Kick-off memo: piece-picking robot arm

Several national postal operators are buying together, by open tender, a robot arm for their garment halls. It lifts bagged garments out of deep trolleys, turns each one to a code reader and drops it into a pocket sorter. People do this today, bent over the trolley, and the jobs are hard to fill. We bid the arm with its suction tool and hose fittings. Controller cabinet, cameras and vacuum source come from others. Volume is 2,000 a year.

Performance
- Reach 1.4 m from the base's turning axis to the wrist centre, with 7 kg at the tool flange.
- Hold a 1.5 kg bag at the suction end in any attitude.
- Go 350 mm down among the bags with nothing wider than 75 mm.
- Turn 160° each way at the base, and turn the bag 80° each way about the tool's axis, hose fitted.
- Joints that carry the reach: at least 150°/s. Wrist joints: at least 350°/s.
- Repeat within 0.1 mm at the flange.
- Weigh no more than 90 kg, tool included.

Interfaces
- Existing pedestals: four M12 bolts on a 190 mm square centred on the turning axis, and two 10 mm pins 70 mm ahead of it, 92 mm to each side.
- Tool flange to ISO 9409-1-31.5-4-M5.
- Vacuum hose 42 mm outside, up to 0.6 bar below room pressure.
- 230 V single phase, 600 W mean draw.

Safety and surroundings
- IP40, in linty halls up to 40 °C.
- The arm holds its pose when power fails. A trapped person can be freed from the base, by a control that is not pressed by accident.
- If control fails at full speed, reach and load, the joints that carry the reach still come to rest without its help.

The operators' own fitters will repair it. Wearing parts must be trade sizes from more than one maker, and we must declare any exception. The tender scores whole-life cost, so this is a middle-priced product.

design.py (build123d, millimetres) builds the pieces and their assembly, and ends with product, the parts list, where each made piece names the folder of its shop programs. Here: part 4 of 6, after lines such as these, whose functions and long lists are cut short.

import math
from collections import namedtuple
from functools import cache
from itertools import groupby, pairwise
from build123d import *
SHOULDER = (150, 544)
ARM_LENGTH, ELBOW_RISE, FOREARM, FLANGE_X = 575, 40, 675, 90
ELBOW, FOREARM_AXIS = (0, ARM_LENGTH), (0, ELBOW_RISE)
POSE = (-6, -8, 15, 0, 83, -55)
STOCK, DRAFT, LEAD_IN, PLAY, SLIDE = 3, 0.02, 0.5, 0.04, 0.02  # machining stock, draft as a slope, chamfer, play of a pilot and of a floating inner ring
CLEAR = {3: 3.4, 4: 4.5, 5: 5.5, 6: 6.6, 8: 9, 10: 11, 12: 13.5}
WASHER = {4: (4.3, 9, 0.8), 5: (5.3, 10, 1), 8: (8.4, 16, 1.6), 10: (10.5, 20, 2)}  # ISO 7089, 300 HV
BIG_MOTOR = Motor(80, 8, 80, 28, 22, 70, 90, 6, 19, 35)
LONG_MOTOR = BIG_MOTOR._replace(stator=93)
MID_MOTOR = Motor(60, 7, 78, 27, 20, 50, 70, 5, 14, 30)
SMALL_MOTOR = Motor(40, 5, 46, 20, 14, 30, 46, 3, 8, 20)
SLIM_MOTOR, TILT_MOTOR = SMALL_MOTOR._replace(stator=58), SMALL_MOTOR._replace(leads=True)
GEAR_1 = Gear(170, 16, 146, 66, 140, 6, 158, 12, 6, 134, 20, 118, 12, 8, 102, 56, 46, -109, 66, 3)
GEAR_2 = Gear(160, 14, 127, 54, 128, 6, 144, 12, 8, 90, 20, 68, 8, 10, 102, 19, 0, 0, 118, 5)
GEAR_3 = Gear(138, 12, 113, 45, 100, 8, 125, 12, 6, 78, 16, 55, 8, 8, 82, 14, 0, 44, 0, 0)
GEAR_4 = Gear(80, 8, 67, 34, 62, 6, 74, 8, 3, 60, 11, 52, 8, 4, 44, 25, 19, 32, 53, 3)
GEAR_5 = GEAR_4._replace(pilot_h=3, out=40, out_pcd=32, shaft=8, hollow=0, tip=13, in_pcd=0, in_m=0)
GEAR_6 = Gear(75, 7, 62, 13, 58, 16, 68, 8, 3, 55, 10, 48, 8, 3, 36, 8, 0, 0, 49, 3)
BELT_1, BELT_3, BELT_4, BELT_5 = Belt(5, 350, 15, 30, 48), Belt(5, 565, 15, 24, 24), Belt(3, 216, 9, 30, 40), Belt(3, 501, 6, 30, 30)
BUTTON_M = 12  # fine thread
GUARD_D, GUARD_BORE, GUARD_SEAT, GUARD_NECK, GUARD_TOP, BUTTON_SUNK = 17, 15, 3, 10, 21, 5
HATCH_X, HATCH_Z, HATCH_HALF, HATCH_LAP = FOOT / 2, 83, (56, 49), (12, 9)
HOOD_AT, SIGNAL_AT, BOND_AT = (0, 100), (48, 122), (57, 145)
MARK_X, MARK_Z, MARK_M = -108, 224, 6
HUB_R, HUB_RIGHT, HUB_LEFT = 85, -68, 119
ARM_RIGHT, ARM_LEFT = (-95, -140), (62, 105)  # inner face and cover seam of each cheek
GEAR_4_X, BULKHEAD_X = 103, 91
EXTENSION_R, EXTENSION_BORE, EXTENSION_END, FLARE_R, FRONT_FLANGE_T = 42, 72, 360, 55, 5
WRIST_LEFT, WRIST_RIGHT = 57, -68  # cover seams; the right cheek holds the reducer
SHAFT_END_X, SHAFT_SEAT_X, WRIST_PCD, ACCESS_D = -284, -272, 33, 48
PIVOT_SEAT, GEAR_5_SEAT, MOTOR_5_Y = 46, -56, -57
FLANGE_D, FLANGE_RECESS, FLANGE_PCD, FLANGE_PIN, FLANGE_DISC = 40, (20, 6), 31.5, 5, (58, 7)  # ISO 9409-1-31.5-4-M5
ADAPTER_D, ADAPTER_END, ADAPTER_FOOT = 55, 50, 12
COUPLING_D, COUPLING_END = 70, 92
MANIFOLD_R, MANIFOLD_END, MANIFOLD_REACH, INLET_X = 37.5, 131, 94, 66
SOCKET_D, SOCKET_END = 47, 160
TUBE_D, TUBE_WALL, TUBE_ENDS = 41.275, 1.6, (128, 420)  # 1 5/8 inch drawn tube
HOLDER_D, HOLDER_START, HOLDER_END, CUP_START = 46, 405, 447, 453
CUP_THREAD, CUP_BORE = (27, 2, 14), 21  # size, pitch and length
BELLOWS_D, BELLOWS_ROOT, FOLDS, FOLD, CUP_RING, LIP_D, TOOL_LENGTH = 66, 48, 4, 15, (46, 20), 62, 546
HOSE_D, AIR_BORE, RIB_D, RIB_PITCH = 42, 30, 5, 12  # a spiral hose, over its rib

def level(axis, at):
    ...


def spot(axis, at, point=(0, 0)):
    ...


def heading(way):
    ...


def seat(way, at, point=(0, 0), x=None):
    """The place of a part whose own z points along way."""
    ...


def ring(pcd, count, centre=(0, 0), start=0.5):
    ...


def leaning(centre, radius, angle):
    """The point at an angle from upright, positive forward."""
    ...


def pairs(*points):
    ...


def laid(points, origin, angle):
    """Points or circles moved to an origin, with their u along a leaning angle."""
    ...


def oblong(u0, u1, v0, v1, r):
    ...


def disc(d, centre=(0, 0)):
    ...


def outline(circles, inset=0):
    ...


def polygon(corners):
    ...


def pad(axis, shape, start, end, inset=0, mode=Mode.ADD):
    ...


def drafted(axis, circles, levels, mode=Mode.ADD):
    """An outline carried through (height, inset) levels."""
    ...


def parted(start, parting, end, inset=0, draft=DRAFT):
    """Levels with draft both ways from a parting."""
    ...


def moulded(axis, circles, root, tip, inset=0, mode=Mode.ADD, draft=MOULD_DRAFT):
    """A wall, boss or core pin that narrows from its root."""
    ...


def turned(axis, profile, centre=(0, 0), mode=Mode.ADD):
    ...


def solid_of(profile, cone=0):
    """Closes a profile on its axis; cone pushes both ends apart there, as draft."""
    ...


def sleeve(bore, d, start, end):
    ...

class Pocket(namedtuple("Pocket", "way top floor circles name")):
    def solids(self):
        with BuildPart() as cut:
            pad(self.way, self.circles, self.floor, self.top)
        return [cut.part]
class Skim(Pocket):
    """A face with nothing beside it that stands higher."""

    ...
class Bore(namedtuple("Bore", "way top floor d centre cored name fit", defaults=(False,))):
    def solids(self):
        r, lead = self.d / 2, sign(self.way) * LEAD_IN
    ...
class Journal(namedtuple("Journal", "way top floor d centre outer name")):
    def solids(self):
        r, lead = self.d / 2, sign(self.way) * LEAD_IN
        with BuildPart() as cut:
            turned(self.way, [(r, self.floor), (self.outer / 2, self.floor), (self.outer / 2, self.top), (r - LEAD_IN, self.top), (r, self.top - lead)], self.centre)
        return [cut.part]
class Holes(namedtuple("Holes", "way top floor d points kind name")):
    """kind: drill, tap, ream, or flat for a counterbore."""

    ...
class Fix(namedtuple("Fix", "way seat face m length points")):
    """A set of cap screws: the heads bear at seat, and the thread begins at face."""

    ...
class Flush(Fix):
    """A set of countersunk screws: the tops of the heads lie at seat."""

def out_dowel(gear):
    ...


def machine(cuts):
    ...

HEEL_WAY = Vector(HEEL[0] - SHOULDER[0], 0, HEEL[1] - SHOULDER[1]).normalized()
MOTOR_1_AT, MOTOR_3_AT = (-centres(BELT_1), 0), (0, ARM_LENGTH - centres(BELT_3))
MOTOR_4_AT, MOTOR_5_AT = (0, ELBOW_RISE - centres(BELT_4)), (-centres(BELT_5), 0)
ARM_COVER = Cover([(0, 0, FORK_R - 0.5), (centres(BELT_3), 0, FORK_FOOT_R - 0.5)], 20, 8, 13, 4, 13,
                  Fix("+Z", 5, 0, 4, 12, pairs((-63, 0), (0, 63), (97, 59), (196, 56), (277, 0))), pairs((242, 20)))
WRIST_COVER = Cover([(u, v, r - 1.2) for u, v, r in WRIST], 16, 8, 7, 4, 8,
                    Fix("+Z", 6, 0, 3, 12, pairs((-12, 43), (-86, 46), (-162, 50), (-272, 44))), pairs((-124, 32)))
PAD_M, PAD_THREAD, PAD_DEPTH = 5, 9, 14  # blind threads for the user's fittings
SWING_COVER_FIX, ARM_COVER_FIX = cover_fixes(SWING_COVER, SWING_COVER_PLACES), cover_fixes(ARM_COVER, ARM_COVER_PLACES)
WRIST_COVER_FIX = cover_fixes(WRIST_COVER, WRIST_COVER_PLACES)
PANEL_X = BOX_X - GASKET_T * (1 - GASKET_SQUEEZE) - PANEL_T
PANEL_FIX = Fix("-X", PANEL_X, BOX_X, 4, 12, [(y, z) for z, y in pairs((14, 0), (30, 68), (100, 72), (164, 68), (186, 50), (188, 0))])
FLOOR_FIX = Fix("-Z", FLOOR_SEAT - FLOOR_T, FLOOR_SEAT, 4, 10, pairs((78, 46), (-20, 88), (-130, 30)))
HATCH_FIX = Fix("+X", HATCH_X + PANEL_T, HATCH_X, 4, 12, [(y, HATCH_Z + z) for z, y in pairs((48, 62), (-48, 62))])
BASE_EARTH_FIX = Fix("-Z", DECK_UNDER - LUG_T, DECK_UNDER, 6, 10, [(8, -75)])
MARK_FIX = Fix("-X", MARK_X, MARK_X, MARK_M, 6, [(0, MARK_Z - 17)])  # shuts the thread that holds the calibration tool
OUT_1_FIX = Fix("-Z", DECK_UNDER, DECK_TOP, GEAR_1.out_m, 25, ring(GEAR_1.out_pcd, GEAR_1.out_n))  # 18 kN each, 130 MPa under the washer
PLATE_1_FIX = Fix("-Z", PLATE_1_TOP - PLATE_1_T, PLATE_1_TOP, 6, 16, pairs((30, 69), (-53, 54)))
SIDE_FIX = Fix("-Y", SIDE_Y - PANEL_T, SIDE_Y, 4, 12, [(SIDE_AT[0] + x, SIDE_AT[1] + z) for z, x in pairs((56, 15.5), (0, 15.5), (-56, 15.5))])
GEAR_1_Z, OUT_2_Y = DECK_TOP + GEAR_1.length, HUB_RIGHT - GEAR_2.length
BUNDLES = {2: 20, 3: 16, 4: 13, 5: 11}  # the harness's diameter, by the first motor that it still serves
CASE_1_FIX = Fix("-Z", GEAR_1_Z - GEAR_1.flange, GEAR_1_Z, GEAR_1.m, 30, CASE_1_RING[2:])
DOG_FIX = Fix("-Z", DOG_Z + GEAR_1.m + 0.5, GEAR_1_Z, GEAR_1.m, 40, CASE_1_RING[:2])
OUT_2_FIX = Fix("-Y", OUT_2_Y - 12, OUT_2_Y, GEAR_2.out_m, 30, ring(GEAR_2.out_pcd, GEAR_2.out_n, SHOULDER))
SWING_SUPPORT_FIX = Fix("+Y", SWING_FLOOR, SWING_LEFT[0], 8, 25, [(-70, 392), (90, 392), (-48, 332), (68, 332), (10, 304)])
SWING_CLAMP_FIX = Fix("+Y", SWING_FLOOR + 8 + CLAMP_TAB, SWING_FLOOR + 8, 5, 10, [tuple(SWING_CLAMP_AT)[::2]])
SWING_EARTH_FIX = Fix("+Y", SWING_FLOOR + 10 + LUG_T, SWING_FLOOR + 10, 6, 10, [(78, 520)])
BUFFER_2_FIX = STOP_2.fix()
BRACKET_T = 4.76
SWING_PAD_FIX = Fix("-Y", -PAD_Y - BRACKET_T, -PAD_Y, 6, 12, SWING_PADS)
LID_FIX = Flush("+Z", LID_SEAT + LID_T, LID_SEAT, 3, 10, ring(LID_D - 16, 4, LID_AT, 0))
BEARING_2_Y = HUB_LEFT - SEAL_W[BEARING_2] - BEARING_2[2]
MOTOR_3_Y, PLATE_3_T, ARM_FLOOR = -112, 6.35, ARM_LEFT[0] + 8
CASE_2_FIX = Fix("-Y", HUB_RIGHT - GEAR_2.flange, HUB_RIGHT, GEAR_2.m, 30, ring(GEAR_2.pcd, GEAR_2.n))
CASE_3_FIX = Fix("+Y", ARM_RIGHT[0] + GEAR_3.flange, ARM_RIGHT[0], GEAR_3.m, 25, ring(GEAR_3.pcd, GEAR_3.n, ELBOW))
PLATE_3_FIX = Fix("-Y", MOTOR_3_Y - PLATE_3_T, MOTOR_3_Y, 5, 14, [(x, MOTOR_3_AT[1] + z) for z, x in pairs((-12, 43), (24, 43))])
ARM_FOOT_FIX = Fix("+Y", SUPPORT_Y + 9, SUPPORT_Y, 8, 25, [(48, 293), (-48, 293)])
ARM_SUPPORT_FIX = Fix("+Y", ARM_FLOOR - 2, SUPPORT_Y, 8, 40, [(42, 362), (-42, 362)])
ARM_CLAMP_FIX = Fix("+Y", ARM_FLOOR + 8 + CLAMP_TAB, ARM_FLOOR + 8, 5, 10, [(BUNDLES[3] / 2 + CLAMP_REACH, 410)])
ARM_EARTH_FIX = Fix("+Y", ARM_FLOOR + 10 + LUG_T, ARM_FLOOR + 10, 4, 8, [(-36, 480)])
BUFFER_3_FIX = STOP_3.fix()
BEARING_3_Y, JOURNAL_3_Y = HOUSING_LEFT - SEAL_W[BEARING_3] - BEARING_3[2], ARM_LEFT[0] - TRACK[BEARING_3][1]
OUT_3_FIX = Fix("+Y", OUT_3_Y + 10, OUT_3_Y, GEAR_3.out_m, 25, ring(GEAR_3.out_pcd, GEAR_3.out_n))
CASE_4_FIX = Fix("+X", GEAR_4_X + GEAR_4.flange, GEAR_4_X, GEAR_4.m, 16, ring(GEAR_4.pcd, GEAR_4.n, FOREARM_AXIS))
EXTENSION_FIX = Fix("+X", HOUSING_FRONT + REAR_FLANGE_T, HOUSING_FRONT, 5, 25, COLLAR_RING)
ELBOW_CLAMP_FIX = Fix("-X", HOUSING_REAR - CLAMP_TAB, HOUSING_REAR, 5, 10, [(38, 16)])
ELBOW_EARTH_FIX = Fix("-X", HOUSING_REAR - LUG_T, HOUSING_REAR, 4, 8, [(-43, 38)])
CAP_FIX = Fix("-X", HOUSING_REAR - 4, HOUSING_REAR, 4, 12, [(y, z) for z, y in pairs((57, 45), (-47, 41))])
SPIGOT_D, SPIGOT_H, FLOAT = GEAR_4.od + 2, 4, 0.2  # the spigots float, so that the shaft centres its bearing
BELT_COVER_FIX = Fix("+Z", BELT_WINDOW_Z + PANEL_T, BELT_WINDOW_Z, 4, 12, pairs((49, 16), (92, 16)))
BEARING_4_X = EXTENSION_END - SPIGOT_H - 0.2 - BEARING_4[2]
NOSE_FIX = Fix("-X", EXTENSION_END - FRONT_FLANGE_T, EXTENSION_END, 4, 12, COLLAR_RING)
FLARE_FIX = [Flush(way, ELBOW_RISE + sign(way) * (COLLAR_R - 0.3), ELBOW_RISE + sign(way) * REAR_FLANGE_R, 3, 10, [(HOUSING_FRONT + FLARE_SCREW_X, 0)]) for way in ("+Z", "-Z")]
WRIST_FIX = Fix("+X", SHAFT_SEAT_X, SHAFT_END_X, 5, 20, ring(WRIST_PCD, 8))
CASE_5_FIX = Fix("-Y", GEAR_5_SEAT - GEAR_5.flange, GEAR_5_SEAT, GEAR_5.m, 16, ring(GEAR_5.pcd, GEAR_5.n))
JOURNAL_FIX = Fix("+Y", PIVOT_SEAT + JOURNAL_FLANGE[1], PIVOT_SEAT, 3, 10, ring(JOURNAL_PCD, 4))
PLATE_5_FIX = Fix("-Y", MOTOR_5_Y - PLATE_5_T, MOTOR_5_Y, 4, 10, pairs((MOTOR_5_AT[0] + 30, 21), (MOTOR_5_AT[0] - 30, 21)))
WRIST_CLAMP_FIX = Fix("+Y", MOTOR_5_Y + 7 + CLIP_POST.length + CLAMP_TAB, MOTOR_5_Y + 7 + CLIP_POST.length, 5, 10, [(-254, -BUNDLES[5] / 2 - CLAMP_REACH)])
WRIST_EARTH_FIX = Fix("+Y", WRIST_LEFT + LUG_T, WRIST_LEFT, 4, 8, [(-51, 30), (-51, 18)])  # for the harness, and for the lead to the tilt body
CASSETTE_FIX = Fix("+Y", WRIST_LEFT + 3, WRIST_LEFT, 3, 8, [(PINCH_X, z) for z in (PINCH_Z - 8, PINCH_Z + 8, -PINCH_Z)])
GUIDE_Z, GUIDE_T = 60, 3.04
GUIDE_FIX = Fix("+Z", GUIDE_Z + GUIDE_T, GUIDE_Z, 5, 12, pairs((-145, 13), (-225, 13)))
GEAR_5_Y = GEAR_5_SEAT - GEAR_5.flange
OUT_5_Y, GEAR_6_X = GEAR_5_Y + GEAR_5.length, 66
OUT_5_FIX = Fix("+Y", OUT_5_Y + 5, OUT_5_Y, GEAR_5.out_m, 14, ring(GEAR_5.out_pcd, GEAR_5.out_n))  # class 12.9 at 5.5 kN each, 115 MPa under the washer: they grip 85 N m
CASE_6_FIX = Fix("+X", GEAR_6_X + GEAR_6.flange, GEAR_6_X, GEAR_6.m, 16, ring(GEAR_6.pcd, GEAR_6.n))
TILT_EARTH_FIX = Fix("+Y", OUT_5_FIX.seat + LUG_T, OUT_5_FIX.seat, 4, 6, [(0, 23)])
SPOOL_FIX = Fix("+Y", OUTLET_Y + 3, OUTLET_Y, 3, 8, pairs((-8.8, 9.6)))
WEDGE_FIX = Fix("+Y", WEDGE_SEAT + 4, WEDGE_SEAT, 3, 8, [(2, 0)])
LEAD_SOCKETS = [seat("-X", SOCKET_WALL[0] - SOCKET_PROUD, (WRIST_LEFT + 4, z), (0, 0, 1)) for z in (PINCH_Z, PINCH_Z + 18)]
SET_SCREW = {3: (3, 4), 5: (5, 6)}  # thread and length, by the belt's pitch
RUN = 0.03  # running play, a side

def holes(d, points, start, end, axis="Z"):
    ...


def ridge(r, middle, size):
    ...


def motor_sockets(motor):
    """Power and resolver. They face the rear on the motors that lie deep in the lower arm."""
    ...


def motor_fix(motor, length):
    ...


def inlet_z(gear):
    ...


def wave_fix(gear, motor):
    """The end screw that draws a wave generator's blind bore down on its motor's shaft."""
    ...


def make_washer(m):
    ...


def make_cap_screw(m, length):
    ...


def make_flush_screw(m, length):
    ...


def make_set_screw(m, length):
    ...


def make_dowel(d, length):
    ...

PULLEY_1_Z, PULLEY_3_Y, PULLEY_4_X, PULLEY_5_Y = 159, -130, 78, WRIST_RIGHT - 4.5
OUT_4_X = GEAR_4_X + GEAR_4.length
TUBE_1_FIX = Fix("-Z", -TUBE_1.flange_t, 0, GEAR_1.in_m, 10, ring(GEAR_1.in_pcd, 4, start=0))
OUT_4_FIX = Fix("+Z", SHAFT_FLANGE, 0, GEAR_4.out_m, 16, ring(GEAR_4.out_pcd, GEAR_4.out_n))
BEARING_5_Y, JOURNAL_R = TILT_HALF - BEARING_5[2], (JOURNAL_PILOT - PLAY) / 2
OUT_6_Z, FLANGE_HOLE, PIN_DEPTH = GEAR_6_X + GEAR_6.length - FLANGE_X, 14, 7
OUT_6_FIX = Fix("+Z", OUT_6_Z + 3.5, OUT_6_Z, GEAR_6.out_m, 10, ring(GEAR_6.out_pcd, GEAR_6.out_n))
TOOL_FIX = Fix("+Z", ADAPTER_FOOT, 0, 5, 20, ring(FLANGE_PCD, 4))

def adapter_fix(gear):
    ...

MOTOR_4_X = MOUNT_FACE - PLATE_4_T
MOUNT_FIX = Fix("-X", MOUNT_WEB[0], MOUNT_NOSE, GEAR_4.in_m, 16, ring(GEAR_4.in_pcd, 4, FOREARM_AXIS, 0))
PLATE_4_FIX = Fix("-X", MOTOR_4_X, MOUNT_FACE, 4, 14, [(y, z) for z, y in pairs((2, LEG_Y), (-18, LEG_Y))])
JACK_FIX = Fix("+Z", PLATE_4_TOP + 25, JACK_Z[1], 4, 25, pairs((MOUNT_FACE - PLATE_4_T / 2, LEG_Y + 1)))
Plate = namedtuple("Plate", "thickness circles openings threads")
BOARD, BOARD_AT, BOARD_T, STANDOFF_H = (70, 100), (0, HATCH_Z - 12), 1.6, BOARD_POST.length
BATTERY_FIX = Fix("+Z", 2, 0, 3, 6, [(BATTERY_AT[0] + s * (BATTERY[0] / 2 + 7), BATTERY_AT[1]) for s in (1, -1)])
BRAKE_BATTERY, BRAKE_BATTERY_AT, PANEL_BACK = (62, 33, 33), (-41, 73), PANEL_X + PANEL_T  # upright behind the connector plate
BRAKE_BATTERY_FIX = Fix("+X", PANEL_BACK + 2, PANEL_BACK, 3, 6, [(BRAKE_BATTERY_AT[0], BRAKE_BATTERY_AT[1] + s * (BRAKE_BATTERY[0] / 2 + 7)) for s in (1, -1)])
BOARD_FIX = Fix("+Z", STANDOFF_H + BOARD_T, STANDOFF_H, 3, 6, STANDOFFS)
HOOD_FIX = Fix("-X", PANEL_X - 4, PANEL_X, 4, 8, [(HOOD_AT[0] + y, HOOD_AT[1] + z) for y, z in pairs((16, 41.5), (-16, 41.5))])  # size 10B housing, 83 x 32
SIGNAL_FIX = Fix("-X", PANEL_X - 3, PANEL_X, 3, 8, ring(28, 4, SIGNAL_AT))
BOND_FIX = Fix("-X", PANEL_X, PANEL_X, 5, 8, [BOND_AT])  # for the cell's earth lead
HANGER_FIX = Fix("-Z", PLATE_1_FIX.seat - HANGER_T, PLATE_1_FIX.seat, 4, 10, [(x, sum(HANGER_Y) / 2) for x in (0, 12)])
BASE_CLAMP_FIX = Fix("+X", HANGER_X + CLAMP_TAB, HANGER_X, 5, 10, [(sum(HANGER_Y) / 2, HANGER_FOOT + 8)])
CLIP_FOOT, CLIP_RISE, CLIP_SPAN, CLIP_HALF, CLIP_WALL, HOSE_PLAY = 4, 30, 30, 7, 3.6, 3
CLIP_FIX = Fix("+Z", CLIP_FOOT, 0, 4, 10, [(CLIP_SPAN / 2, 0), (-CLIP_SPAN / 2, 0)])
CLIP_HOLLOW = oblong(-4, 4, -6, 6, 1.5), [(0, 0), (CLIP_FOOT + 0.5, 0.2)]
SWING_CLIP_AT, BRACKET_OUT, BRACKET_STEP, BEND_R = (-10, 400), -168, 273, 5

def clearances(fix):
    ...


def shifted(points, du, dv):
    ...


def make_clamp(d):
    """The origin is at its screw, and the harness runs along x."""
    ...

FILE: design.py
def make_power_socket():
    with BuildPart() as socket:
        pad("Z", oblong(-21.5, 21.5, -46.5, 46.5, 4), 0, 4)
        pad("Z", oblong(-21, 21, -36.5, 36.5, 4), 4, 24)
        pad("Z", oblong(-17, 17, -32, 32, 3), -10, 0)
        holes(CLEAR[4], shifted(HOOD_FIX.points, -HOOD_AT[0], -HOOD_AT[1]), 0, 4)
        for x, y in pairs((23, 24), (-23, 24)):  # locking levers
            pad("X", [(y, 14, 6), (0.8 * y, 33, 5)], x - 1.5, x + 1.5)
            pad("X", disc(6, (y, 14)), 0, x)
    return socket.part


def make_power_plug():
    with BuildPart() as plug:
        loft([level("Z", z) * outline(oblong(-21.5, 21.5, -half, half, 4)) for z, half in ((24, 36.5), (48, 36.5), (86, 26))], ruled=True)
        with BuildSketch(Plane.XY.offset(86)):
            RegularPolygon(16, 6, major_radius=False)
        extrude(amount=14)
        turned("Z", solid_of([(15, 100), (15, 112, 4)]))
    return plug.part


def make_signal_socket():
    with BuildPart() as socket:
        pad("Z", oblong(-13, 13, -13, 13, 3), 0, 3)
        pad("Z", disc(18.5), -10, 14)
        holes(CLEAR[3], ring(28, 4), 0, 3)
    return socket.part


def make_signal_plug():
    with BuildPart() as plug:
        turned("Z", solid_of([(11.5, 14), (11.5, 28), (9, 28), (9, 44), (10, 44), (10, 54, 3)]))
    return plug.part


def make_seat_cap():
    with BuildPart() as cap:
        turned("Z", solid_of([(MARK_M / 2, -7), (MARK_M / 2, 0), (8, 0), (8, 20, 2)]))
    return cap.part


def make_button():
    with BuildPart() as button:
        turned("Z", solid_of([(5, -18), (5, -8), (BUTTON_M / 2, -8), (BUTTON_M / 2, 0), (8, 0), (8, GUARD_SEAT), (BUTTON_M / 2, GUARD_SEAT), (BUTTON_M / 2, GUARD_NECK), (4, GUARD_NECK),
                              (4, GUARD_TOP - BUTTON_SUNK, 1)]))
    return button.part


def make_button_guard():
    """A hard collar: a fingertip reaches the sunk button, a knuckle, a shoe or the hose does not (ISO 10218-1)."""
    with BuildPart() as guard:
        turned("Z", [(BUTTON_M / 2, GUARD_NECK), (BUTTON_M / 2, GUARD_SEAT), (GUARD_D / 2, GUARD_SEAT), (GUARD_D / 2, GUARD_TOP, 0.5), (GUARD_BORE / 2, GUARD_TOP), (GUARD_BORE / 2, GUARD_NECK)])
    return guard.part


def make_access_plug():
    with BuildPart() as plug:
        turned("Z", [(0, 0), (ACCESS_D / 2 - 3, 0), (ACCESS_D / 2 - 3, -10), (ACCESS_D / 2 - 0.5, -10), (ACCESS_D / 2 + 1.2, -7.5), (ACCESS_D / 2 + 0.3, -7), (ACCESS_D / 2 + 0.3, 0), (ACCESS_D / 2 + 3, 0), (ACCESS_D / 2 + 2, 2), (0, 2)])
    return plug.part


# ================================================================ suction tool and hose fittings
ADAPTER_BORE, ADAPTER_FACE, DUCT_Z, DUCT_D = 43, ADAPTER_END + 8, (COUPLING_END + MANIFOLD_END) / 2, 37
TOOL_ADAPTER = [(FLANGE_HOLE / 2, 0), (FLANGE_D / 2, 0), (FLANGE_D / 2, LEAD_IN - 3), (FLANGE_D / 2 + LEAD_IN, -3), (ADAPTER_D / 2, -3), (ADAPTER_D / 2, ADAPTER_END - 2), (ADAPTER_D / 2 + 2, ADAPTER_END),
                (COUPLING_D / 2, ADAPTER_END), (COUPLING_D / 2, ADAPTER_FACE), (ADAPTER_BORE / 2 + LEAD_IN, ADAPTER_FACE), (ADAPTER_BORE / 2, ADAPTER_FACE - LEAD_IN), (ADAPTER_BORE / 2, ADAPTER_FOOT), (FLANGE_HOLE / 2, ADAPTER_FOOT)]
NECK_D, NECK_Z, CUFF_D, CUFF_Z = 36, 76, 48, (34, 52)
SWIVEL_D, SWIVEL_STUD, HOSE_END = 38, 11, 48
MANIFOLD_FIX = Fix("+Z", ADAPTER_FACE + 42, ADAPTER_FACE, 4, 50, ring(62, 4))
LANCE_FIX, LANCE_HOLE = Fix("+Y", 28, TUBE_D / 2, 4, 10, [(0, 140), (0, 152)]), 4.3  # their tips stand in holes of the tube
TOOL_ADAPTER_CUTS = [TOOL_FIX.clear_from_behind("flange screw holes"), Holes("-Z", 0, PIN_DEPTH, FLANGE_PIN + 0.1, [(FLANGE_PCD / 2, 0)], "drill", "pin hole"), MANIFOLD_FIX.tapped("manifold threads", ADAPTER_END)]
MANIFOLD, MANIFOLD_WALL = [(0, 0, MANIFOLD_R), (MANIFOLD_REACH - 6, -24, 6), (MANIFOLD_REACH - 6, 24, 6)], 5
FITTING_FACE, FITTING_Z = 30, 75
SENSOR_FIX = Fix("-Y", -FITTING_FACE - 4, -FITTING_FACE, 3, 10, [(0, FITTING_Z + z) for z in (12, -12)])
VALVE_FIX = SENSOR_FIX._replace(way="-X")
HOLDER = [(TUBE_D / 2 + 0.1, HOLDER_START + LEAD_IN), (TUBE_D / 2 + 0.1 + LEAD_IN, HOLDER_START), (HOLDER_D / 2, HOLDER_START), (HOLDER_D / 2, TUBE_ENDS[1] + 3), (20.5, TUBE_ENDS[1] + 6), (20.5, HOLDER_END - 1), (19.5, HOLDER_END),
          (CUP_THREAD[0] / 2, HOLDER_END), (CUP_THREAD[0] / 2, HOLDER_END - 14), (17, HOLDER_END - 18), (17, TUBE_ENDS[1]), (TUBE_D / 2 + 0.1, TUBE_ENDS[1])]
MARKER, MARKER_Z, MARKER_TURN, MARKER_BACK, MARKER_T = (32, 38), 359, 35, -TUBE_D / 2 - 0.5, 2.5
COUPLER, ON_COUPLER = (11, 28), Plane((79, -31, -8), z_dir=(-1, 0, 1)).location


def make_tool_adapter():
    with BuildPart() as adapter:
        turned("Z", TOOL_ADAPTER)
        machine(TOOL_ADAPTER_CUTS)
    return adapter.part


@cache
def manifold_body():
    with BuildPart() as body:
        pad("Z", MANIFOLD, COUPLING_END - 1, MANIFOLD_END + 1, inset=-0.2)
        drafted("Y", oblong(-MANIFOLD_R - 5, MANIFOLD_REACH, COUPLING_END - 0.4, MANIFOLD_END + 0.4, 3), parted(-40, 0, 40), Mode.INTERSECT)
        with BuildPart():
            pad("Z", oblong(-FITTING_FACE - 3, FITTING_FACE + 1, -FITTING_FACE - 1.5, FITTING_FACE, 16), ADAPTER_FACE - 8, DUCT_Z)
            drafted("Y", oblong(-FITTING_FACE - 2, FITTING_FACE, ADAPTER_FACE - SPIGOT_H - 2, COUPLING_END + 2, 2), parted(-40, 0, 40), Mode.INTERSECT)
        turned("Z", solid_of([(SOCKET_D / 2, DUCT_Z), (SOCKET_D / 2, SOCKET_END + 2)], 1))
        drafted("Y", oblong(INLET_X - 22, INLET_X + 18, DUCT_Z, MANIFOLD_END + 3, 2), parted(-20, 0, 20))
        drafted("Y", [(0, MANIFOLD_END, 6.5), (*LANCE_FIX.points[1], 6.5)], [(10, -0.4), (LANCE_FIX.seat + 1.5, 0)])
        turned("Z", solid_of([(NECK_D / 2, NECK_Z - 2), (NECK_D / 2, DUCT_Z)], 1), (INLET_X, 0))
    return body.part


@cache
def manifold_room():
    """The air's way from the tube to the hose, between the columns of the four screws"""
    with BuildPart() as room:
        pad("Z", MANIFOLD, COUPLING_END + MANIFOLD_WALL, MANIFOLD_END - MANIFOLD_WALL, inset=MANIFOLD_WALL)
        for x, y in MANIFOLD_FIX.points:
            pad("Z", [(x, y, 7.5), (1.3 * x, 1.6 * y, 8)], COUPLING_END, MANIFOLD_END, mode=Mode.SUBTRACT)
        turned("Z", solid_of([(DUCT_D / 2, ADAPTER_FACE + 3, 5), (DUCT_D / 2, SOCKET_END + 5)]))
        pad("Z", disc(CUP_BORE, (INLET_X, 0)), NECK_Z - 5, DUCT_Z)
    return room.part


MANIFOLD_CUTS = [
    Skim("-Z", ADAPTER_FACE - SPIGOT_H - STOCK, ADAPTER_FACE - SPIGOT_H, disc(COUPLING_D + 16), "spigot end"),
    Journal("-Z", ADAPTER_FACE - SPIGOT_H, ADAPTER_FACE, ADAPTER_BORE - FLOAT, (0, 0), COUPLING_D + 14, "spigot"), MANIFOLD_FIX.clear_from_behind("screw holes"),
    Bore("-Z", NECK_Z - STOCK, NECK_Z, NECK_D + 4, (INLET_X, 0), CUP_BORE, "inlet face"), Holes("-Z", NECK_Z, NECK_Z + SWIVEL_STUD + 4, CUP_THREAD[0], [(INLET_X, 0)], "tap", "inlet thread"),
    Skim("+Z", SOCKET_END + STOCK, SOCKET_END, disc(SOCKET_D), "socket end"), Bore("+Z", SOCKET_END, TUBE_ENDS[0], round(TUBE_D + 0.2, 1), (0, 0), DUCT_D, "tube socket", True),
    MANIFOLD_FIX.sunk("screw seats", MANIFOLD_END + 1),
    Holes("+Y", LANCE_FIX.seat + 2, LANCE_FIX.seat, 9, LANCE_FIX.points, "flat", "tube screw seats"), Holes("+Y", LANCE_FIX.seat, LANCE_FIX.face - 2, LANCE_FIX.m, LANCE_FIX.points, "tap", "tube screw threads"),
    *[cut for fix, port in ((SENSOR_FIX, 4), (VALVE_FIX, 9)) for cut in (
        Pocket(fix.way, fix.face - STOCK, fix.face, oblong(-32, 32, ADAPTER_FACE - 2, COUPLING_END - 1, 5.2), "fitting face"), fix.tapped("fitting threads"),
        Holes(fix.way, fix.face, 2 - DUCT_D / 2, port, [(0, FITTING_Z)], "drill", "port"))]]


def make_manifold():
    with BuildPart() as manifold:
        add(manifold_body())
        add(manifold_room(), mode=Mode.SUBTRACT)
        machine(MANIFOLD_CUTS)
    return manifold.part


def make_swivel_body():
    r, stud, top = SWIVEL_D / 2, CUP_THREAD[0] / 2, CUFF_Z[1]
    with BuildPart() as body:
        turned("Z", [(r, top), (CUFF_D / 2, top, 0.6), (CUFF_D / 2, NECK_Z, 3), (stud, NECK_Z), (stud, NECK_Z + SWIVEL_STUD), (CUP_BORE / 2, NECK_Z + SWIVEL_STUD), (CUP_BORE / 2, NECK_Z - 2),
                     (AIR_BORE / 2, top + 12), (r, top + 12), *ridge(r, top + 6, 0.8)[::-1]])
    return body.part


def make_swivel_cuff():
    """Screws onto the hose's spiral, and turns in the body."""
    r, (mouth, foot) = SWIVEL_D / 2 - RUN, CUFF_Z
    with BuildPart() as cuff:
        turned("Z", [(AIR_BORE / 2, foot + 11), (r, foot + 11), *ridge(r, foot + 6, 0.8)[::-1], (r, foot), (CUFF_D / 2, foot, 0.6), (CUFF_D / 2 - 1, mouth), (HOSE_D / 2, mouth),
                     (HOSE_D / 2, HOSE_END), (AIR_BORE / 2, HOSE_END)])
    return cuff.part


def make_coupler():
    d, length = COUPLER
    with BuildPart() as coupler:
        turned("Z", solid_of([(d / 2 - 1.5, 0), (d / 2 - 0.5, 5), (d / 2 - 0.5, 10), (d / 2, 10), (d / 2, length - 10), (d / 2 - 0.5, length - 10), (d / 2 - 0.5, length - 5), (d / 2 - 1.5, length)]))
    return coupler.part


def make_insert():
    with BuildPart() as insert:
        turned("Z", sleeve(3, 4, -6, 0))
    return insert.part


def fitting_flange():
    pad("Z", oblong(-15.5, 15.5, -7, 7, 3), 0, 4)
    holes(CLEAR[SENSOR_FIX.m], [(z - FITTING_Z, 0) for _, z in SENSOR_FIX.points], 0, 4)


SENSOR_END, SENSOR_PLUG_END, SENSOR_PLUG_Z, SENSOR_GLAND, COIL_Z = 7, 28, 8, (-12, 22), 21


def make_vacuum_sensor():
    """A steel case with a thumb lever, whose bail latches the plug."""
    with BuildPart() as sensor:
        fitting_flange()
        pad("Z", oblong(-8, 8, -21, SENSOR_END, 2), 0, 13)
        pad("X", polygon([(-19, 17), (-14, 15, 4), (SENSOR_END, 15), (SENSOR_END, 16.2), (-13.7, 16.2, 3), (-18.6, 18.1)]), -7, 3)  # lever
        pad("X", disc(5, (SENSOR_END - 1, 14.5)), -9, 9)  # its hinge
        pad("Y", disc(2.4, (6, 13.6)), -19, SENSOR_END - 2)  # its spring
        with BuildPart():  # bail
            pad("Z", oblong(-8.5, 8.5, SENSOR_END - 3, SENSOR_PLUG_END + 1.6, 3), 0, 17)
            pad("Z", oblong(-6.9, 6.9, 0, SENSOR_PLUG_END, 1.4), 0, 17, mode=Mode.SUBTRACT)
            pad("X", [(SENSOR_END - 1, 14.5, 1), (SENSOR_PLUG_END + 2, 12, 1)], -9, 9, mode=Mode.INTERSECT)
    return sensor.part


def make_sensor_plug():
    with BuildPart() as plug:
        pad("Y", oblong(-5.5, 5.5, SENSOR_PLUG_Z - 6, SENSOR_PLUG_Z + 5, 3), SENSOR_END, SENSOR_PLUG_END)
        pad("X", disc(6.5, (SENSOR_GLAND[1], SENSOR_PLUG_Z - 1)), SENSOR_GLAND[0], 0)
        pad("X", disc(5.4, (SENSOR_END - 1, 14.5)), -9, 9, mode=Mode.SUBTRACT)
    return plug.part


def make_release_valve():
    """The coil stands in an open yoke; a toggle beside it vents the cup by hand."""
    with BuildPart() as valve:
        fitting_flange()
        pad("Z", oblong(-8, 8, -10, 10, 2), 0, 10)
        pad("X", oblong(-10, 10, 5, 33, 3), 4.5, 7.5)
        pad("X", oblong(-8, 8, 5, COIL_Z + 8, 3), -6.5, -5)
        pad("X", disc(15, (0, COIL_Z)), -5, 4.5)
        with BuildSketch(Plane(seat("-X", -6.5, (0, COIL_Z)))):
            RegularPolygon(4, 6, major_radius=False)
        extrude(amount=2.4)
        pad("Y", disc(4, (-2, COIL_Z)), -12, 0)
        pad("Y", [(-2, COIL_Z, 3.5), (-11, COIL_Z + 7, 1.8)], -10.5, -9)
    return valve.part


def make_suction_tube():
    with BuildPart() as tube:
        turned("Z", sleeve(TUBE_D - 2 * TUBE_WALL, TUBE_D, *TUBE_ENDS))
        holes(LANCE_HOLE, LANCE_FIX.points, 0, TUBE_D, "Y")
    return tube.part


def make_cup_holder():
    with BuildPart() as holder:
        turned("Z", HOLDER)
    return holder.part


def make_marker():
    """Glued to the tube by a strip and two saddles."""
    with BuildPart() as marker:
        moulded("Y", oblong(-MARKER[0] / 2, MARKER[0] / 2, 0, MARKER[1], 2), MARKER_BACK, MARKER_BACK - MARKER_T)
        moulded("Y", oblong(-5, 5, 2, MARKER[1] - 2, 0.5), MARKER_BACK, MARKER_BACK + 2)
        for z in (5, MARKER[1] - 5):
            moulded("Y", [(-10, z, 0.8), (10, z, 0.8)], MARKER_BACK, MARKER_BACK + 2.6)
        holes(TUBE_D + 0.1, [(0, 0)], 0, MARKER[1])
    return marker.part


BELLOWS_END = CUP_START + 2 + FOLDS * FOLD


def make_bellows():
    folds = [(r, CUP_START + 2 + FOLD * (k + f)) for k in range(FOLDS) for r, f in ((BELLOWS_D / 2, 0.4), (BELLOWS_D / 2, 0.6), (BELLOWS_ROOT / 2, 1))]
    with BuildPart() as bellows:
        turned("Z", [(14.7, CUP_START + 5), (14.7, CUP_START), (BELLOWS_ROOT / 2 - 2, CUP_START), *[(r, z, 2) if r > BELLOWS_ROOT / 2 else (r, z) for r, z in folds],
                     *[(r - 3.5, z) for r, z in folds[::-1]], (BELLOWS_ROOT / 2 - 2, CUP_START + 5)])
    return bellows.part


def make_cup_fitting():
    with BuildPart() as fitting:
        turned("Z", solid_of([(CUP_THREAD[0] / 2, HOLDER_END - CUP_THREAD[2]), (CUP_THREAD[0] / 2, CUP_START), (14.7, CUP_START), (14.7, CUP_START + 5), (21, CUP_START + 5), (21, CUP_START + 7)]))
        with BuildSketch(Plane.XY.offset(HOLDER_END)):
            RegularPolygon(18, 6, major_radius=False)
        extrude(amount=CUP_START - HOLDER_END)
        holes(CUP_BORE, [(0, 0)], HOLDER_START, TOOL_LENGTH)
    return fitting.part


def make_lip_ring():
    with BuildPart() as lip_ring:
        turned("Z", [(17, BELLOWS_END), (CUP_RING[0] / 2, BELLOWS_END), (CUP_RING[0] / 2, BELLOWS_END + 12), (21, BELLOWS_END + CUP_RING[1]), (17, BELLOWS_END + CUP_RING[1])])
    return lip_ring.part


def make_lip():
    start = BELLOWS_END + CUP_RING[1]
    with BuildPart() as lip:
        turned("Z", [(17, start), (23, start), (LIP_D / 2, TOOL_LENGTH - 3), (LIP_D / 2, TOOL_LENGTH), (LIP_D / 2 - 1.5, TOOL_LENGTH), (17, start + 3)])
    return lip.part


# The hose slides in three clips: on the swing, on a bracket beside the elbow, and at the end of a rail that turns with the wrist.
# The loop between the last two takes up axes 3 and 4. On the guide's shelf it is tied fast.
BAR_T, RAIL_Y, ARM_BRACKET_Y = 6.35, WRIST_RIGHT - WRIST_COVER.height, ARM_RIGHT[1] - ARM_COVER.height
RAIL_ENDS, RAIL_EDGES, RAIL_EAR = (-392, -110), (-48, 0), (-138, 44)
RAIL = [(RAIL_ENDS[0], RAIL_EDGES[0], 2), (RAIL_ENDS[1], RAIL_EDGES[0], 8), (RAIL_ENDS[1], RAIL_EAR[1], 8), (*RAIL_EAR, 8), (RAIL_EAR[0] - 30, RAIL_EDGES[1], 20), (RAIL_ENDS[0], RAIL_EDGES[1], 2)]

RAIL_FIX = Fix("-Y", RAIL_Y - BAR_T, RAIL_Y, PAD_M, 14, WRIST_COVER.pads)
ARM_BRACKET_FIX = Fix("-Y", ARM_BRACKET_Y - BAR_T, ARM_BRACKET_Y, PAD_M, 14, [(v, ARM_LENGTH - u) for u, v in ARM_COVER.pads])
RAIL_CLIP, ARM_CLIP = ((-352, -15), 60), ((88, 708), 72)  # middle, and the hose's angle from upright
RAIL_THREADS = laid(CLIP_FIX.points, *RAIL_CLIP)
ARM_BRACKET = Plate(BAR_T, [(-32, 306, 4), (32, 306, 4), *laid([(u, v, 9) for u, v in CLIP_FIX.points], *ARM_CLIP), (-32, 345, 4)], clearances(ARM_BRACKET_FIX), [(CLIP_FIX.m, laid(CLIP_FIX.points, *ARM_CLIP))])
GUIDE_Y, GUIDE_FOOT, GUIDE_BACK = 40, (-251, -127), -24  # outside of the wall; the foot's ends and its far edge
SHELF_X, SHELF_Z, SHELF_BACK, RELIEF_W = (-212, -182), 113, -1, 4
SHELF_ROOT, ON_SHELF = SHELF_Z - 2 * GUIDE_T, (sum(SHELF_X) / 2, 15, SHELF_Z + HOSE_D / 2)
GUIDE_PROW = [(GUIDE_FOOT[1], 108, 3), (SHELF_X[1] + RELIEF_W, 120, 2), (SHELF_X[1] + RELIEF_W, SHELF_ROOT - 1), (SHELF_X[1], SHELF_ROOT - 1)]
GUIDE_HORN = [(SHELF_X[0], SHELF_ROOT - 1), (SHELF_X[0] - RELIEF_W, SHELF_ROOT - 1), (-238, 109, 6), (-254, 125, 8), (-275, 125, 10), (-341, 93, 8), (-361, 52, 3), (-343, 46, 3), (-325, 84, 6),
              (-269, 111, 6), (GUIDE_FOOT[0], 102, 6)]
GUIDE_WINDOW = [(-159, 85, 3), (-160, 103, 3), (-214, 90, 3), (-214, 85, 3)]
TIE_SPAN = 20
TIE_SLOTS = [[(ON_SHELF[0] + x, ON_SHELF[1] + side * TIE_SPAN / 2, 1.8) for x in (-2, 2)] for side in (-1, 1)]


def make_hose_clip():
    """Its eye is flared both ways."""
    r, long = (HOSE_D + HOSE_PLAY) / 2, CLIP_SPAN / 2 + 7
    with BuildPart() as clip:
        pad("Z", [(CLIP_SPAN / 2, 0, 7), (0, 0, 10), (-CLIP_SPAN / 2, 0, 7), (0, 0, 10)], 0, CLIP_FOOT + 1)
        pad("Y", polygon([(-long, 0), (long, 0), *[(x, CLIP_FOOT + (CLIP_SPAN / 2 - abs(x)) * DRAFT / 2) for x in (long, 0, -long)]]), -12, 12, mode=Mode.INTERSECT)
        turned("X", [(r, 0, 10), (r + 1.4, -CLIP_HALF), (r + CLIP_WALL - 0.2, -CLIP_HALF), (r + CLIP_WALL, 0), (r + CLIP_WALL - 0.2, CLIP_HALF), (r + 1.4, CLIP_HALF)], (0, CLIP_RISE))
        drafted("X", oblong(-8.5, 8.5, 2, CLIP_FOOT + 3, 0.5), parted(1 - CLIP_HALF, 0, CLIP_HALF - 1))
        drafted("Z", *CLIP_HOLLOW, Mode.SUBTRACT)
        holes(CLEAR[CLIP_FIX.m], CLIP_FIX.points, 0, CLIP_FOOT + 1)
    return clip.part


def make_hose_rail():
    with BuildPart() as rail:
        pad("Z", polygon(RAIL), 0, BAR_T)
        holes(CLEAR[RAIL_FIX.m], RAIL_FIX.points, 0, BAR_T)
        holes(CLIP_FIX.m, RAIL_THREADS, 0, BAR_T)
    return rail.part


def make_hose_guide():
    """A wall with a window and a hooked horn; its foot and the shelf under the hose are bent from it."""
    t, inner, root = GUIDE_T, GUIDE_Y - GUIDE_T, GUIDE_Z + 2 * GUIDE_T
    with BuildPart() as guide:
        pad("Y", polygon([(GUIDE_FOOT[1], root), *GUIDE_PROW, *[(x, SHELF_ROOT) for x in SHELF_X[::-1]], *GUIDE_HORN, (GUIDE_FOOT[0], root)]), inner, GUIDE_Y)
        pad("Y", GUIDE_WINDOW, inner, GUIDE_Y, mode=Mode.SUBTRACT)
        for span, back, z, side in ((GUIDE_FOOT, GUIDE_BACK, GUIDE_Z, t), (SHELF_X, SHELF_BACK, SHELF_Z, -t)):
            pad("X", polygon([(back, z), (GUIDE_Y, z, 2 * t), (GUIDE_Y, z + 2.2 * side), (inner, z + 2.2 * side), (inner, z + side, t), (back, z + side)]), *span)
        for slot in TIE_SLOTS:
            pad("Z", slot, SHELF_Z - t, SHELF_Z, mode=Mode.SUBTRACT)
        holes(CLEAR[GUIDE_FIX.m], GUIDE_FIX.points, GUIDE_Z, GUIDE_FIX.seat)
    return guide.part


ON_BASE = Rot(0, 0, 180)
ON_SWING = ON_BASE * Rot(0, 0, POSE[0])
ON_ARM = ON_SWING * Pos(SHOULDER[0], 0, SHOULDER[1]) * Rot(0, POSE[1], 0)
ON_ELBOW = ON_ARM * Pos(0, 0, ARM_LENGTH) * Rot(0, POSE[2], 0)
ON_WRIST = ON_ELBOW * Pos(FOREARM, 0, ELBOW_RISE) * Rot(POSE[3], 0, 0)
ON_TILT = ON_WRIST * Rot(0, POSE[4], 0)
ON_HAND = ON_TILT * Rot(POSE[5], 0, 0)
ON_TOOL = ON_HAND * seat("+X", FLANGE_X, x=(0, 0, 1))
LINKS = {"base": ON_BASE, "swing": ON_SWING, "lower arm": ON_ARM, "elbow": ON_ELBOW, "wrist": ON_WRIST, "tilt": ON_TILT, "tool": ON_TOOL}

GEARS = {1: GEAR_1, 2: GEAR_2, 3: GEAR_3, 4: GEAR_4, 5: GEAR_5, 6: GEAR_6}
MOTORS = {1: BIG_MOTOR, 2: LONG_MOTOR, 3: MID_MOTOR, 4: SLIM_MOTOR, 5: SMALL_MOTOR, 6: TILT_MOTOR}
BELTS = {1: BELT_1, 3: BELT_3, 4: BELT_4, 5: BELT_5}
CASE = {1: ON_SWING * seat("+Z", GEAR_1_Z), 2: ON_ARM * seat("+Y", HUB_RIGHT), 3: ON_ARM * seat("-Y", ARM_RIGHT[0], ELBOW),
        4: ON_ELBOW * seat("-X", GEAR_4_X, FOREARM_AXIS), 5: ON_WRIST * seat("-Y", GEAR_5_Y), 6: ON_TILT * seat("-X", GEAR_6_X)}
OUTPUT = {n: CASE[n] * Rot(0, 0, -POSE[n - 1]) for n in GEARS}
WAVE = {**CASE, 1: OUTPUT[1]}
PLATE = {1: ON_BASE * seat("+Z", PLATE_1_FIX.seat, MOTOR_1_AT), 3: ON_ARM * seat("-Y", MOTOR_3_Y, MOTOR_3_AT),
         4: ON_ELBOW * seat("+X", MOTOR_4_X, MOTOR_4_AT), 5: ON_WRIST * seat("-Y", MOTOR_5_Y, MOTOR_5_AT)}
MOTOR = {1: PLATE[1], 3: PLATE[3] * Rot(0, 0, -90), 4: PLATE[4] * Rot(0, 0, 90), 5: PLATE[5],
         **{n: CASE[n] * Pos(0, 0, adapter_fix(GEARS[n]).seat) * Rot(180, 0, 0) for n in (2, 6)}}
SOCKETS = {n: [ON_WRIST * place for place in LEAD_SOCKETS] if motor.leads else [MOTOR[n] * place for place in motor_sockets(motor)] for n, motor in MOTORS.items()}
PLUG_LINK = {1: "base", 2: "lower arm", 3: "lower arm", 4: "elbow", 5: "wrist", 6: "wrist"}
BELT = {1: ON_BASE * seat("+Z", PULLEY_1_Z, x=(-1, 0, 0)), 3: ON_ARM * seat("-Y", PULLEY_3_Y, ELBOW, (0, 0, -1)),
        4: ON_ELBOW * seat("+X", PULLEY_4_X, FOREARM_AXIS, (0, 0, -1)), 5: ON_WRIST * seat("-Y", PULLEY_5_Y, x=(-1, 0, 0))}
DRIVER = {n: MOTOR[n] * Pos(0, 0, (MOTOR[n].inverse() * BELT[n]).position.Z) for n in BELTS}
DRIVEN = {n: WAVE[n] * Pos(0, 0, (WAVE[n].inverse() * BELT[n]).position.Z) for n in BELTS}
BEARING = {2: ON_ARM * seat("+Y", BEARING_2_Y), 3: ON_ELBOW * seat("+Y", BEARING_3_Y), 4: ON_ELBOW * seat("+X", BEARING_4_X, FOREARM_AXIS), 5: ON_TILT * seat("+Y", BEARING_5_Y)}
ON_SHAFT, ON_NOSE = ON_WRIST * seat("+X", OUT_4_X - FOREARM), ON_ELBOW * seat("+X", EXTENSION_END, FOREARM_AXIS)
TUBE = {1: CASE[1] * seat("-Z", inlet_z(GEAR_1)), 4: ON_SHAFT * seat("-Z", 0)}
CLAMPS = {link: (LINKS[link] * seat(fix.way, fix.face, *fix.points, way), BUNDLES[n]) for link, fix, way, n in (
    ("base", BASE_CLAMP_FIX, (0, 0, -1), 2), ("swing", SWING_CLAMP_FIX, HEEL_WAY, 2), ("lower arm", ARM_CLAMP_FIX, (0, 0, -1), 3),
    ("elbow", ELBOW_CLAMP_FIX, (0, 0, -1), 4), ("wrist", WRIST_CLAMP_FIX, (-1, 0, 0), 5))}
ON_HATCH = ON_BASE * seat("-X", HATCH_X, x=(0, -1, 0))
ON_BOARD = ON_HATCH * Pos(*BOARD_AT, STANDOFF_H) * Rot(0, 0, -90)
ON_BRAKE_BATTERY = ON_BASE * seat("+X", PANEL_BACK, BRAKE_BATTERY_AT, (0, 0, 1))
Lug = namedtuple("Lug", "link m place")
LUGS = [Lug(link, fix.m, LINKS[link] * seat(fix.way, fix.face, point, heading(way))) for link, fix, *ways in (
    ("base", BASE_EARTH_FIX, "-X"), ("swing", SWING_EARTH_FIX, "-Z"), ("lower arm", ARM_EARTH_FIX, "+X"), ("elbow", ELBOW_EARTH_FIX, "+Y"),
    ("wrist", WRIST_EARTH_FIX, "-X", "-Z"), ("tilt", TILT_EARTH_FIX, "-X")) for point, way in zip(fix.points, ways)]
ON_CLIPS = {link: LINKS[link] * seat("-Y", y, point, spot("Y", 0, leaning((0, 0), 1, angle))) for link, y, (point, angle) in (
    ("swing", BRACKET_OUT - BRACKET_T, (SWING_CLIP_AT, 90)), ("lower arm", ARM_BRACKET_FIX.seat, ARM_CLIP), ("wrist", RAIL_FIX.seat, RAIL_CLIP))}


def on_panel(point):
    return ON_BASE * seat("-X", PANEL_X, point)


def on_shaft(pulley, belt, shaft):
    """A pulley's set screw, with its tip on the shaft."""
    m, length = SET_SCREW[belt.pitch]
    return pulley * seat("+Y", shaft / 2 + length) * make_set_screw(m, length)


def in_output(n):
    """The dowel that clocks a reducer's output to its link."""
    d, length = out_dowel(GEARS[n])
    return OUTPUT[n] * Pos(GEARS[n].out_pcd / 2, 0, -GEARS[n].length - length / 2) * make_dowel(d, length)


def clamp_of(link):
    place, d = CLAMPS[link]
    return place * make_clamp(d)


SCREWS = {  # the link that carries them, then each set with the frame that it is given in
    "Floor plate screw, thread lock": ("base", (ON_BASE, FLOOR_FIX)),
    "Connector plate screw": ("base", (ON_BASE, PANEL_FIX)),
    "Power socket screw": ("base", (ON_BASE, HOOD_FIX)),
    "Signal socket screw": ("base", (ON_BASE, SIGNAL_FIX)),
    "Hatch screw": ("base", (ON_BASE, HATCH_FIX)),
    "Calibration screw": ("base", (ON_BASE, MARK_FIX)),
    "Base earth screw": ("base", (ON_BASE, BASE_EARTH_FIX)),
    "Swing earth screw": ("swing", (ON_SWING, SWING_EARTH_FIX)),
    "Arm earth screw": ("lower arm", (ON_ARM, ARM_EARTH_FIX)),
    "Elbow earth screw": ("elbow", (ON_ELBOW, ELBOW_EARTH_FIX)),
    "Wrist earth screw": ("wrist", (ON_WRIST, WRIST_EARTH_FIX)),
    "Tilt earth screw": ("tilt", (ON_TILT, TILT_EARTH_FIX)),
    "Board screw, thread lock": ("base", (ON_HATCH, BOARD_FIX)),
    "Battery strap screw, thread lock": ("base", (ON_HATCH, BATTERY_FIX)),
    "Brake battery screw, thread lock": ("base", (ON_BASE, BRAKE_BATTERY_FIX)),
    "Output 1 screw, thread lock": ("base", (ON_BASE, OUT_1_FIX.on_washers())),
    "Motor 1 screw": ("base", (MOTOR[1], motor_fix(BIG_MOTOR, 16))),
    "Plate 1 screw": ("base", (ON_BASE, PLATE_1_FIX)),
    "Side cover screw": ("base", (ON_BASE, SIDE_FIX)),
    "Bonding screw": ("base", (ON_BASE, BOND_FIX.on_washers())),
    "Hanger screw, thread lock": ("base", (ON_BASE, HANGER_FIX)),
    "Base clamp screw, thread lock": ("base", (ON_BASE, BASE_CLAMP_FIX)),
    "Tube 1 screw, thread lock": ("swing", (TUBE[1], TUBE_1_FIX)),
    "Stop dog screw": ("swing", (ON_SWING, DOG_FIX)),
    "Case 1 screw": ("swing", (ON_SWING, CASE_1_FIX)),
    "Output 2 screw": ("swing", (ON_SWING, OUT_2_FIX.on_washers())),
    "Buffer 2 screw, thread lock": ("swing", (ON_SWING, BUFFER_2_FIX.on_washers())),
    "Swing support screw": ("swing", (ON_SWING, SWING_SUPPORT_FIX)),
    "Swing clamp screw, thread lock": ("swing", (ON_SWING, SWING_CLAMP_FIX)),
    "Swing cover screw": ("swing", *[(ON_SWING, fix) for fix in SWING_COVER_FIX]),
    "Swing bracket screw, thread lock": ("swing", (ON_SWING, SWING_PAD_FIX)),
    "Hose clip screw, thread lock": ("swing", (ON_CLIPS["swing"], CLIP_FIX)),
    "Swing lid screw": ("swing", (ON_SWING, LID_FIX)),
    "Arm bracket screw, thread lock": ("lower arm", (ON_ARM, ARM_BRACKET_FIX)),
    "Arm clip screw, thread lock": ("lower arm", (ON_CLIPS["lower arm"], CLIP_FIX)),
    "Case 2 screw": ("lower arm", (ON_ARM, CASE_2_FIX)),
    "Adapter 2 screw": ("lower arm", (CASE[2], adapter_fix(GEAR_2))),
    "Motor 2 screw": ("lower arm", (MOTOR[2], motor_fix(LONG_MOTOR, 16))),
    "Case 3 screw": ("lower arm", (ON_ARM, CASE_3_FIX)),
    "Motor 3 screw": ("lower arm", (MOTOR[3], motor_fix(MID_MOTOR, 12))),
    "Plate 3 screw": ("lower arm", (ON_ARM, PLATE_3_FIX)),
    "Buffer 3 screw, thread lock": ("lower arm", (ON_ARM, BUFFER_3_FIX.on_washers())),
    "Arm support screw": ("lower arm", (ON_ARM, ARM_SUPPORT_FIX)),
    "Support foot screw": ("lower arm", (ON_ARM, ARM_FOOT_FIX)),
    "Arm clamp screw, thread lock": ("lower arm", (ON_ARM, ARM_CLAMP_FIX)),
    "Arm cover screw": ("lower arm", *[(ON_ARM, fix) for fix in ARM_COVER_FIX]),
    "Output 3 screw": ("elbow", (ON_ELBOW, OUT_3_FIX.on_washers())),
    "Case 4 screw": ("elbow", (ON_ELBOW, CASE_4_FIX)),
    "Motor 4 screw": ("elbow", (MOTOR[4], motor_fix(SLIM_MOTOR, 10))),
    "Bracket 4 screw, thread lock": ("elbow", (ON_ELBOW, MOUNT_FIX)),
    "Plate 4 screw": ("elbow", (ON_ELBOW, PLATE_4_FIX.on_washers())),
    "Jack screw, thread lock": ("elbow", (ON_ELBOW, JACK_FIX)),
    "Belt cover screw": ("elbow", (ON_ELBOW, BELT_COVER_FIX)),
    "Elbow clamp screw, thread lock": ("elbow", (ON_ELBOW, ELBOW_CLAMP_FIX)),
    "Housing cap screw": ("elbow", (ON_ELBOW, CAP_FIX)),
    "Extension screw": ("elbow", (ON_ELBOW, EXTENSION_FIX)),
    "Nose ring screw": ("elbow", (ON_ELBOW, NOSE_FIX)),
    "Flare screw, nylon patch": ("elbow", *[(ON_ELBOW, fix) for fix in FLARE_FIX]),
    "Hose rail screw, thread lock": ("wrist", (ON_WRIST, RAIL_FIX)),
    "Rail clip screw, thread lock": ("wrist", (ON_CLIPS["wrist"], CLIP_FIX)),
    "Output 4 screw": ("wrist", (ON_SHAFT, OUT_4_FIX)),
    "Wrist fork screw": ("wrist", (ON_WRIST, WRIST_FIX)),
    "Case 5 screw": ("wrist", (ON_WRIST, CASE_5_FIX)),
    "Journal screw": ("wrist", (ON_WRIST, JOURNAL_FIX)),
    "Cassette screw, nylon patch": ("wrist", (ON_WRIST, CASSETTE_FIX)),
    "Wrist clamp screw, thread lock": ("wrist", (ON_WRIST, WRIST_CLAMP_FIX)),
    "Motor 5 screw": ("wrist", (MOTOR[5], motor_fix(SMALL_MOTOR, 8))),
    "Plate 5 screw, thread lock": ("wrist", (ON_WRIST, PLATE_5_FIX)),
    "Wrist cover screw": ("wrist", *[(ON_WRIST, fix) for fix in WRIST_COVER_FIX]),
    "Hose guide screw, nylon patch": ("wrist", (ON_WRIST, GUIDE_FIX)),
    "Output 5 screw, thread lock": ("tilt", (ON_TILT, OUT_5_FIX.on_washers())),
    "Case 6 screw": ("tilt", (ON_TILT, CASE_6_FIX)),
    "Adapter 6 screw": ("tilt", (CASE[6], adapter_fix(GEAR_6))),
    "Motor 6 screw": ("tilt", (MOTOR[6], motor_fix(TILT_MOTOR, 12))),
    "Spool screw, nylon patch": ("tilt", (ON_TILT, SPOOL_FIX), (ON_TILT, WEDGE_FIX)),
    "Output 6 screw": ("tool", (ON_TOOL, OUT_6_FIX)),
    "Tool screw": ("tool", (ON_TOOL, TOOL_FIX)),
    "Manifold screw, thread lock": ("tool", (ON_TOOL, MANIFOLD_FIX)),
    "Lance screw, thread lock": ("tool", (ON_TOOL, LANCE_FIX)),
    "Fitting screw": ("tool", (ON_TOOL, SENSOR_FIX), (ON_TOOL, VALVE_FIX)),
    **{f"Wave {n} screw, thread lock": (f"rotor {n}", (WAVE[n], wave_fix(GEARS[n], MOTORS[n]))) for n in (2, 6)}}
WASHERS = {name: name.split(" screw")[0] + " washer" for name in
           ("Bonding screw", "Output 1 screw, thread lock", "Output 2 screw", "Output 3 screw", "Output 5 screw, thread lock", "Plate 4 screw",
            *(f"Buffer {n} screw, thread lock" for n in (2, 3)))}


def screws(name):
    return [frame * place * (make_flush_screw if isinstance(fix, Flush) else make_cap_screw)(fix.m, fix.length) for frame, fix in SCREWS[name][1:] for place in fix.places()]


def washers(name):
    (frame, fix), = SCREWS[name][1:]
    return [frame * place * Pos(0, 0, -WASHER[fix.m][2]) * make_washer(fix.m) for place in fix.places()]


# ================================================================ names, steps of assembly and cable runs
MOTOR_NAMES = {1: "Large", 2: "Long", 3: "Medium", 4: "Slim", 5: "Small", 6: "Tilt"}
DRIVER_NAMES = {1: "Pulley 30 5M-1", 3: "Pulley 24 5M-1", 4: "Pulley 30 3M-1", 5: "Narrow pulley 30 3M-1"}
DRIVEN_NAMES = {1: "Pulley 48 5M-1", 3: "Plain pulley 24 5M-1", 4: "Pulley 40 3M-1", 5: "Plain pulley 30 3M-1"}
DRIVER_SCREWS = {1: "Set screw M5, thread lock-1", 3: "Set screw M5, thread lock-2", 4: "Set screw M3, thread lock-1", 5: "Set screw M3, thread lock-2"}
OUT_DOWELS = {1: "Dowel-5", 2: "Dowel-6", 3: "Dowel-7", 4: "Small dowel-1", 5: "Small dowel-2", 6: "Small dowel-3"}
DOWEL_LINKS = {1: "Base-1", 3: "Elbow housing-1", 4: "Forearm shaft-1", 5: "Tilt body-1"}
DRIVEN_SCREWS = {1: "Set screw M5, thread lock-3", 3: "Set screw M5, thread lock-4", 4: "Set screw M3, thread lock-3", 5: "Set screw M3, thread lock-4"}
MOTOR_DATA = {1: (1000, 3.2, 3400), 2: (1200, 3.8, 3900), 3: (600, 1.9, 1900), 4: (150, 0.48, 750), 5: (100, 0.32, 620), 6: (100, 0.32, 620)}  # W, N m of motor and brake, grams
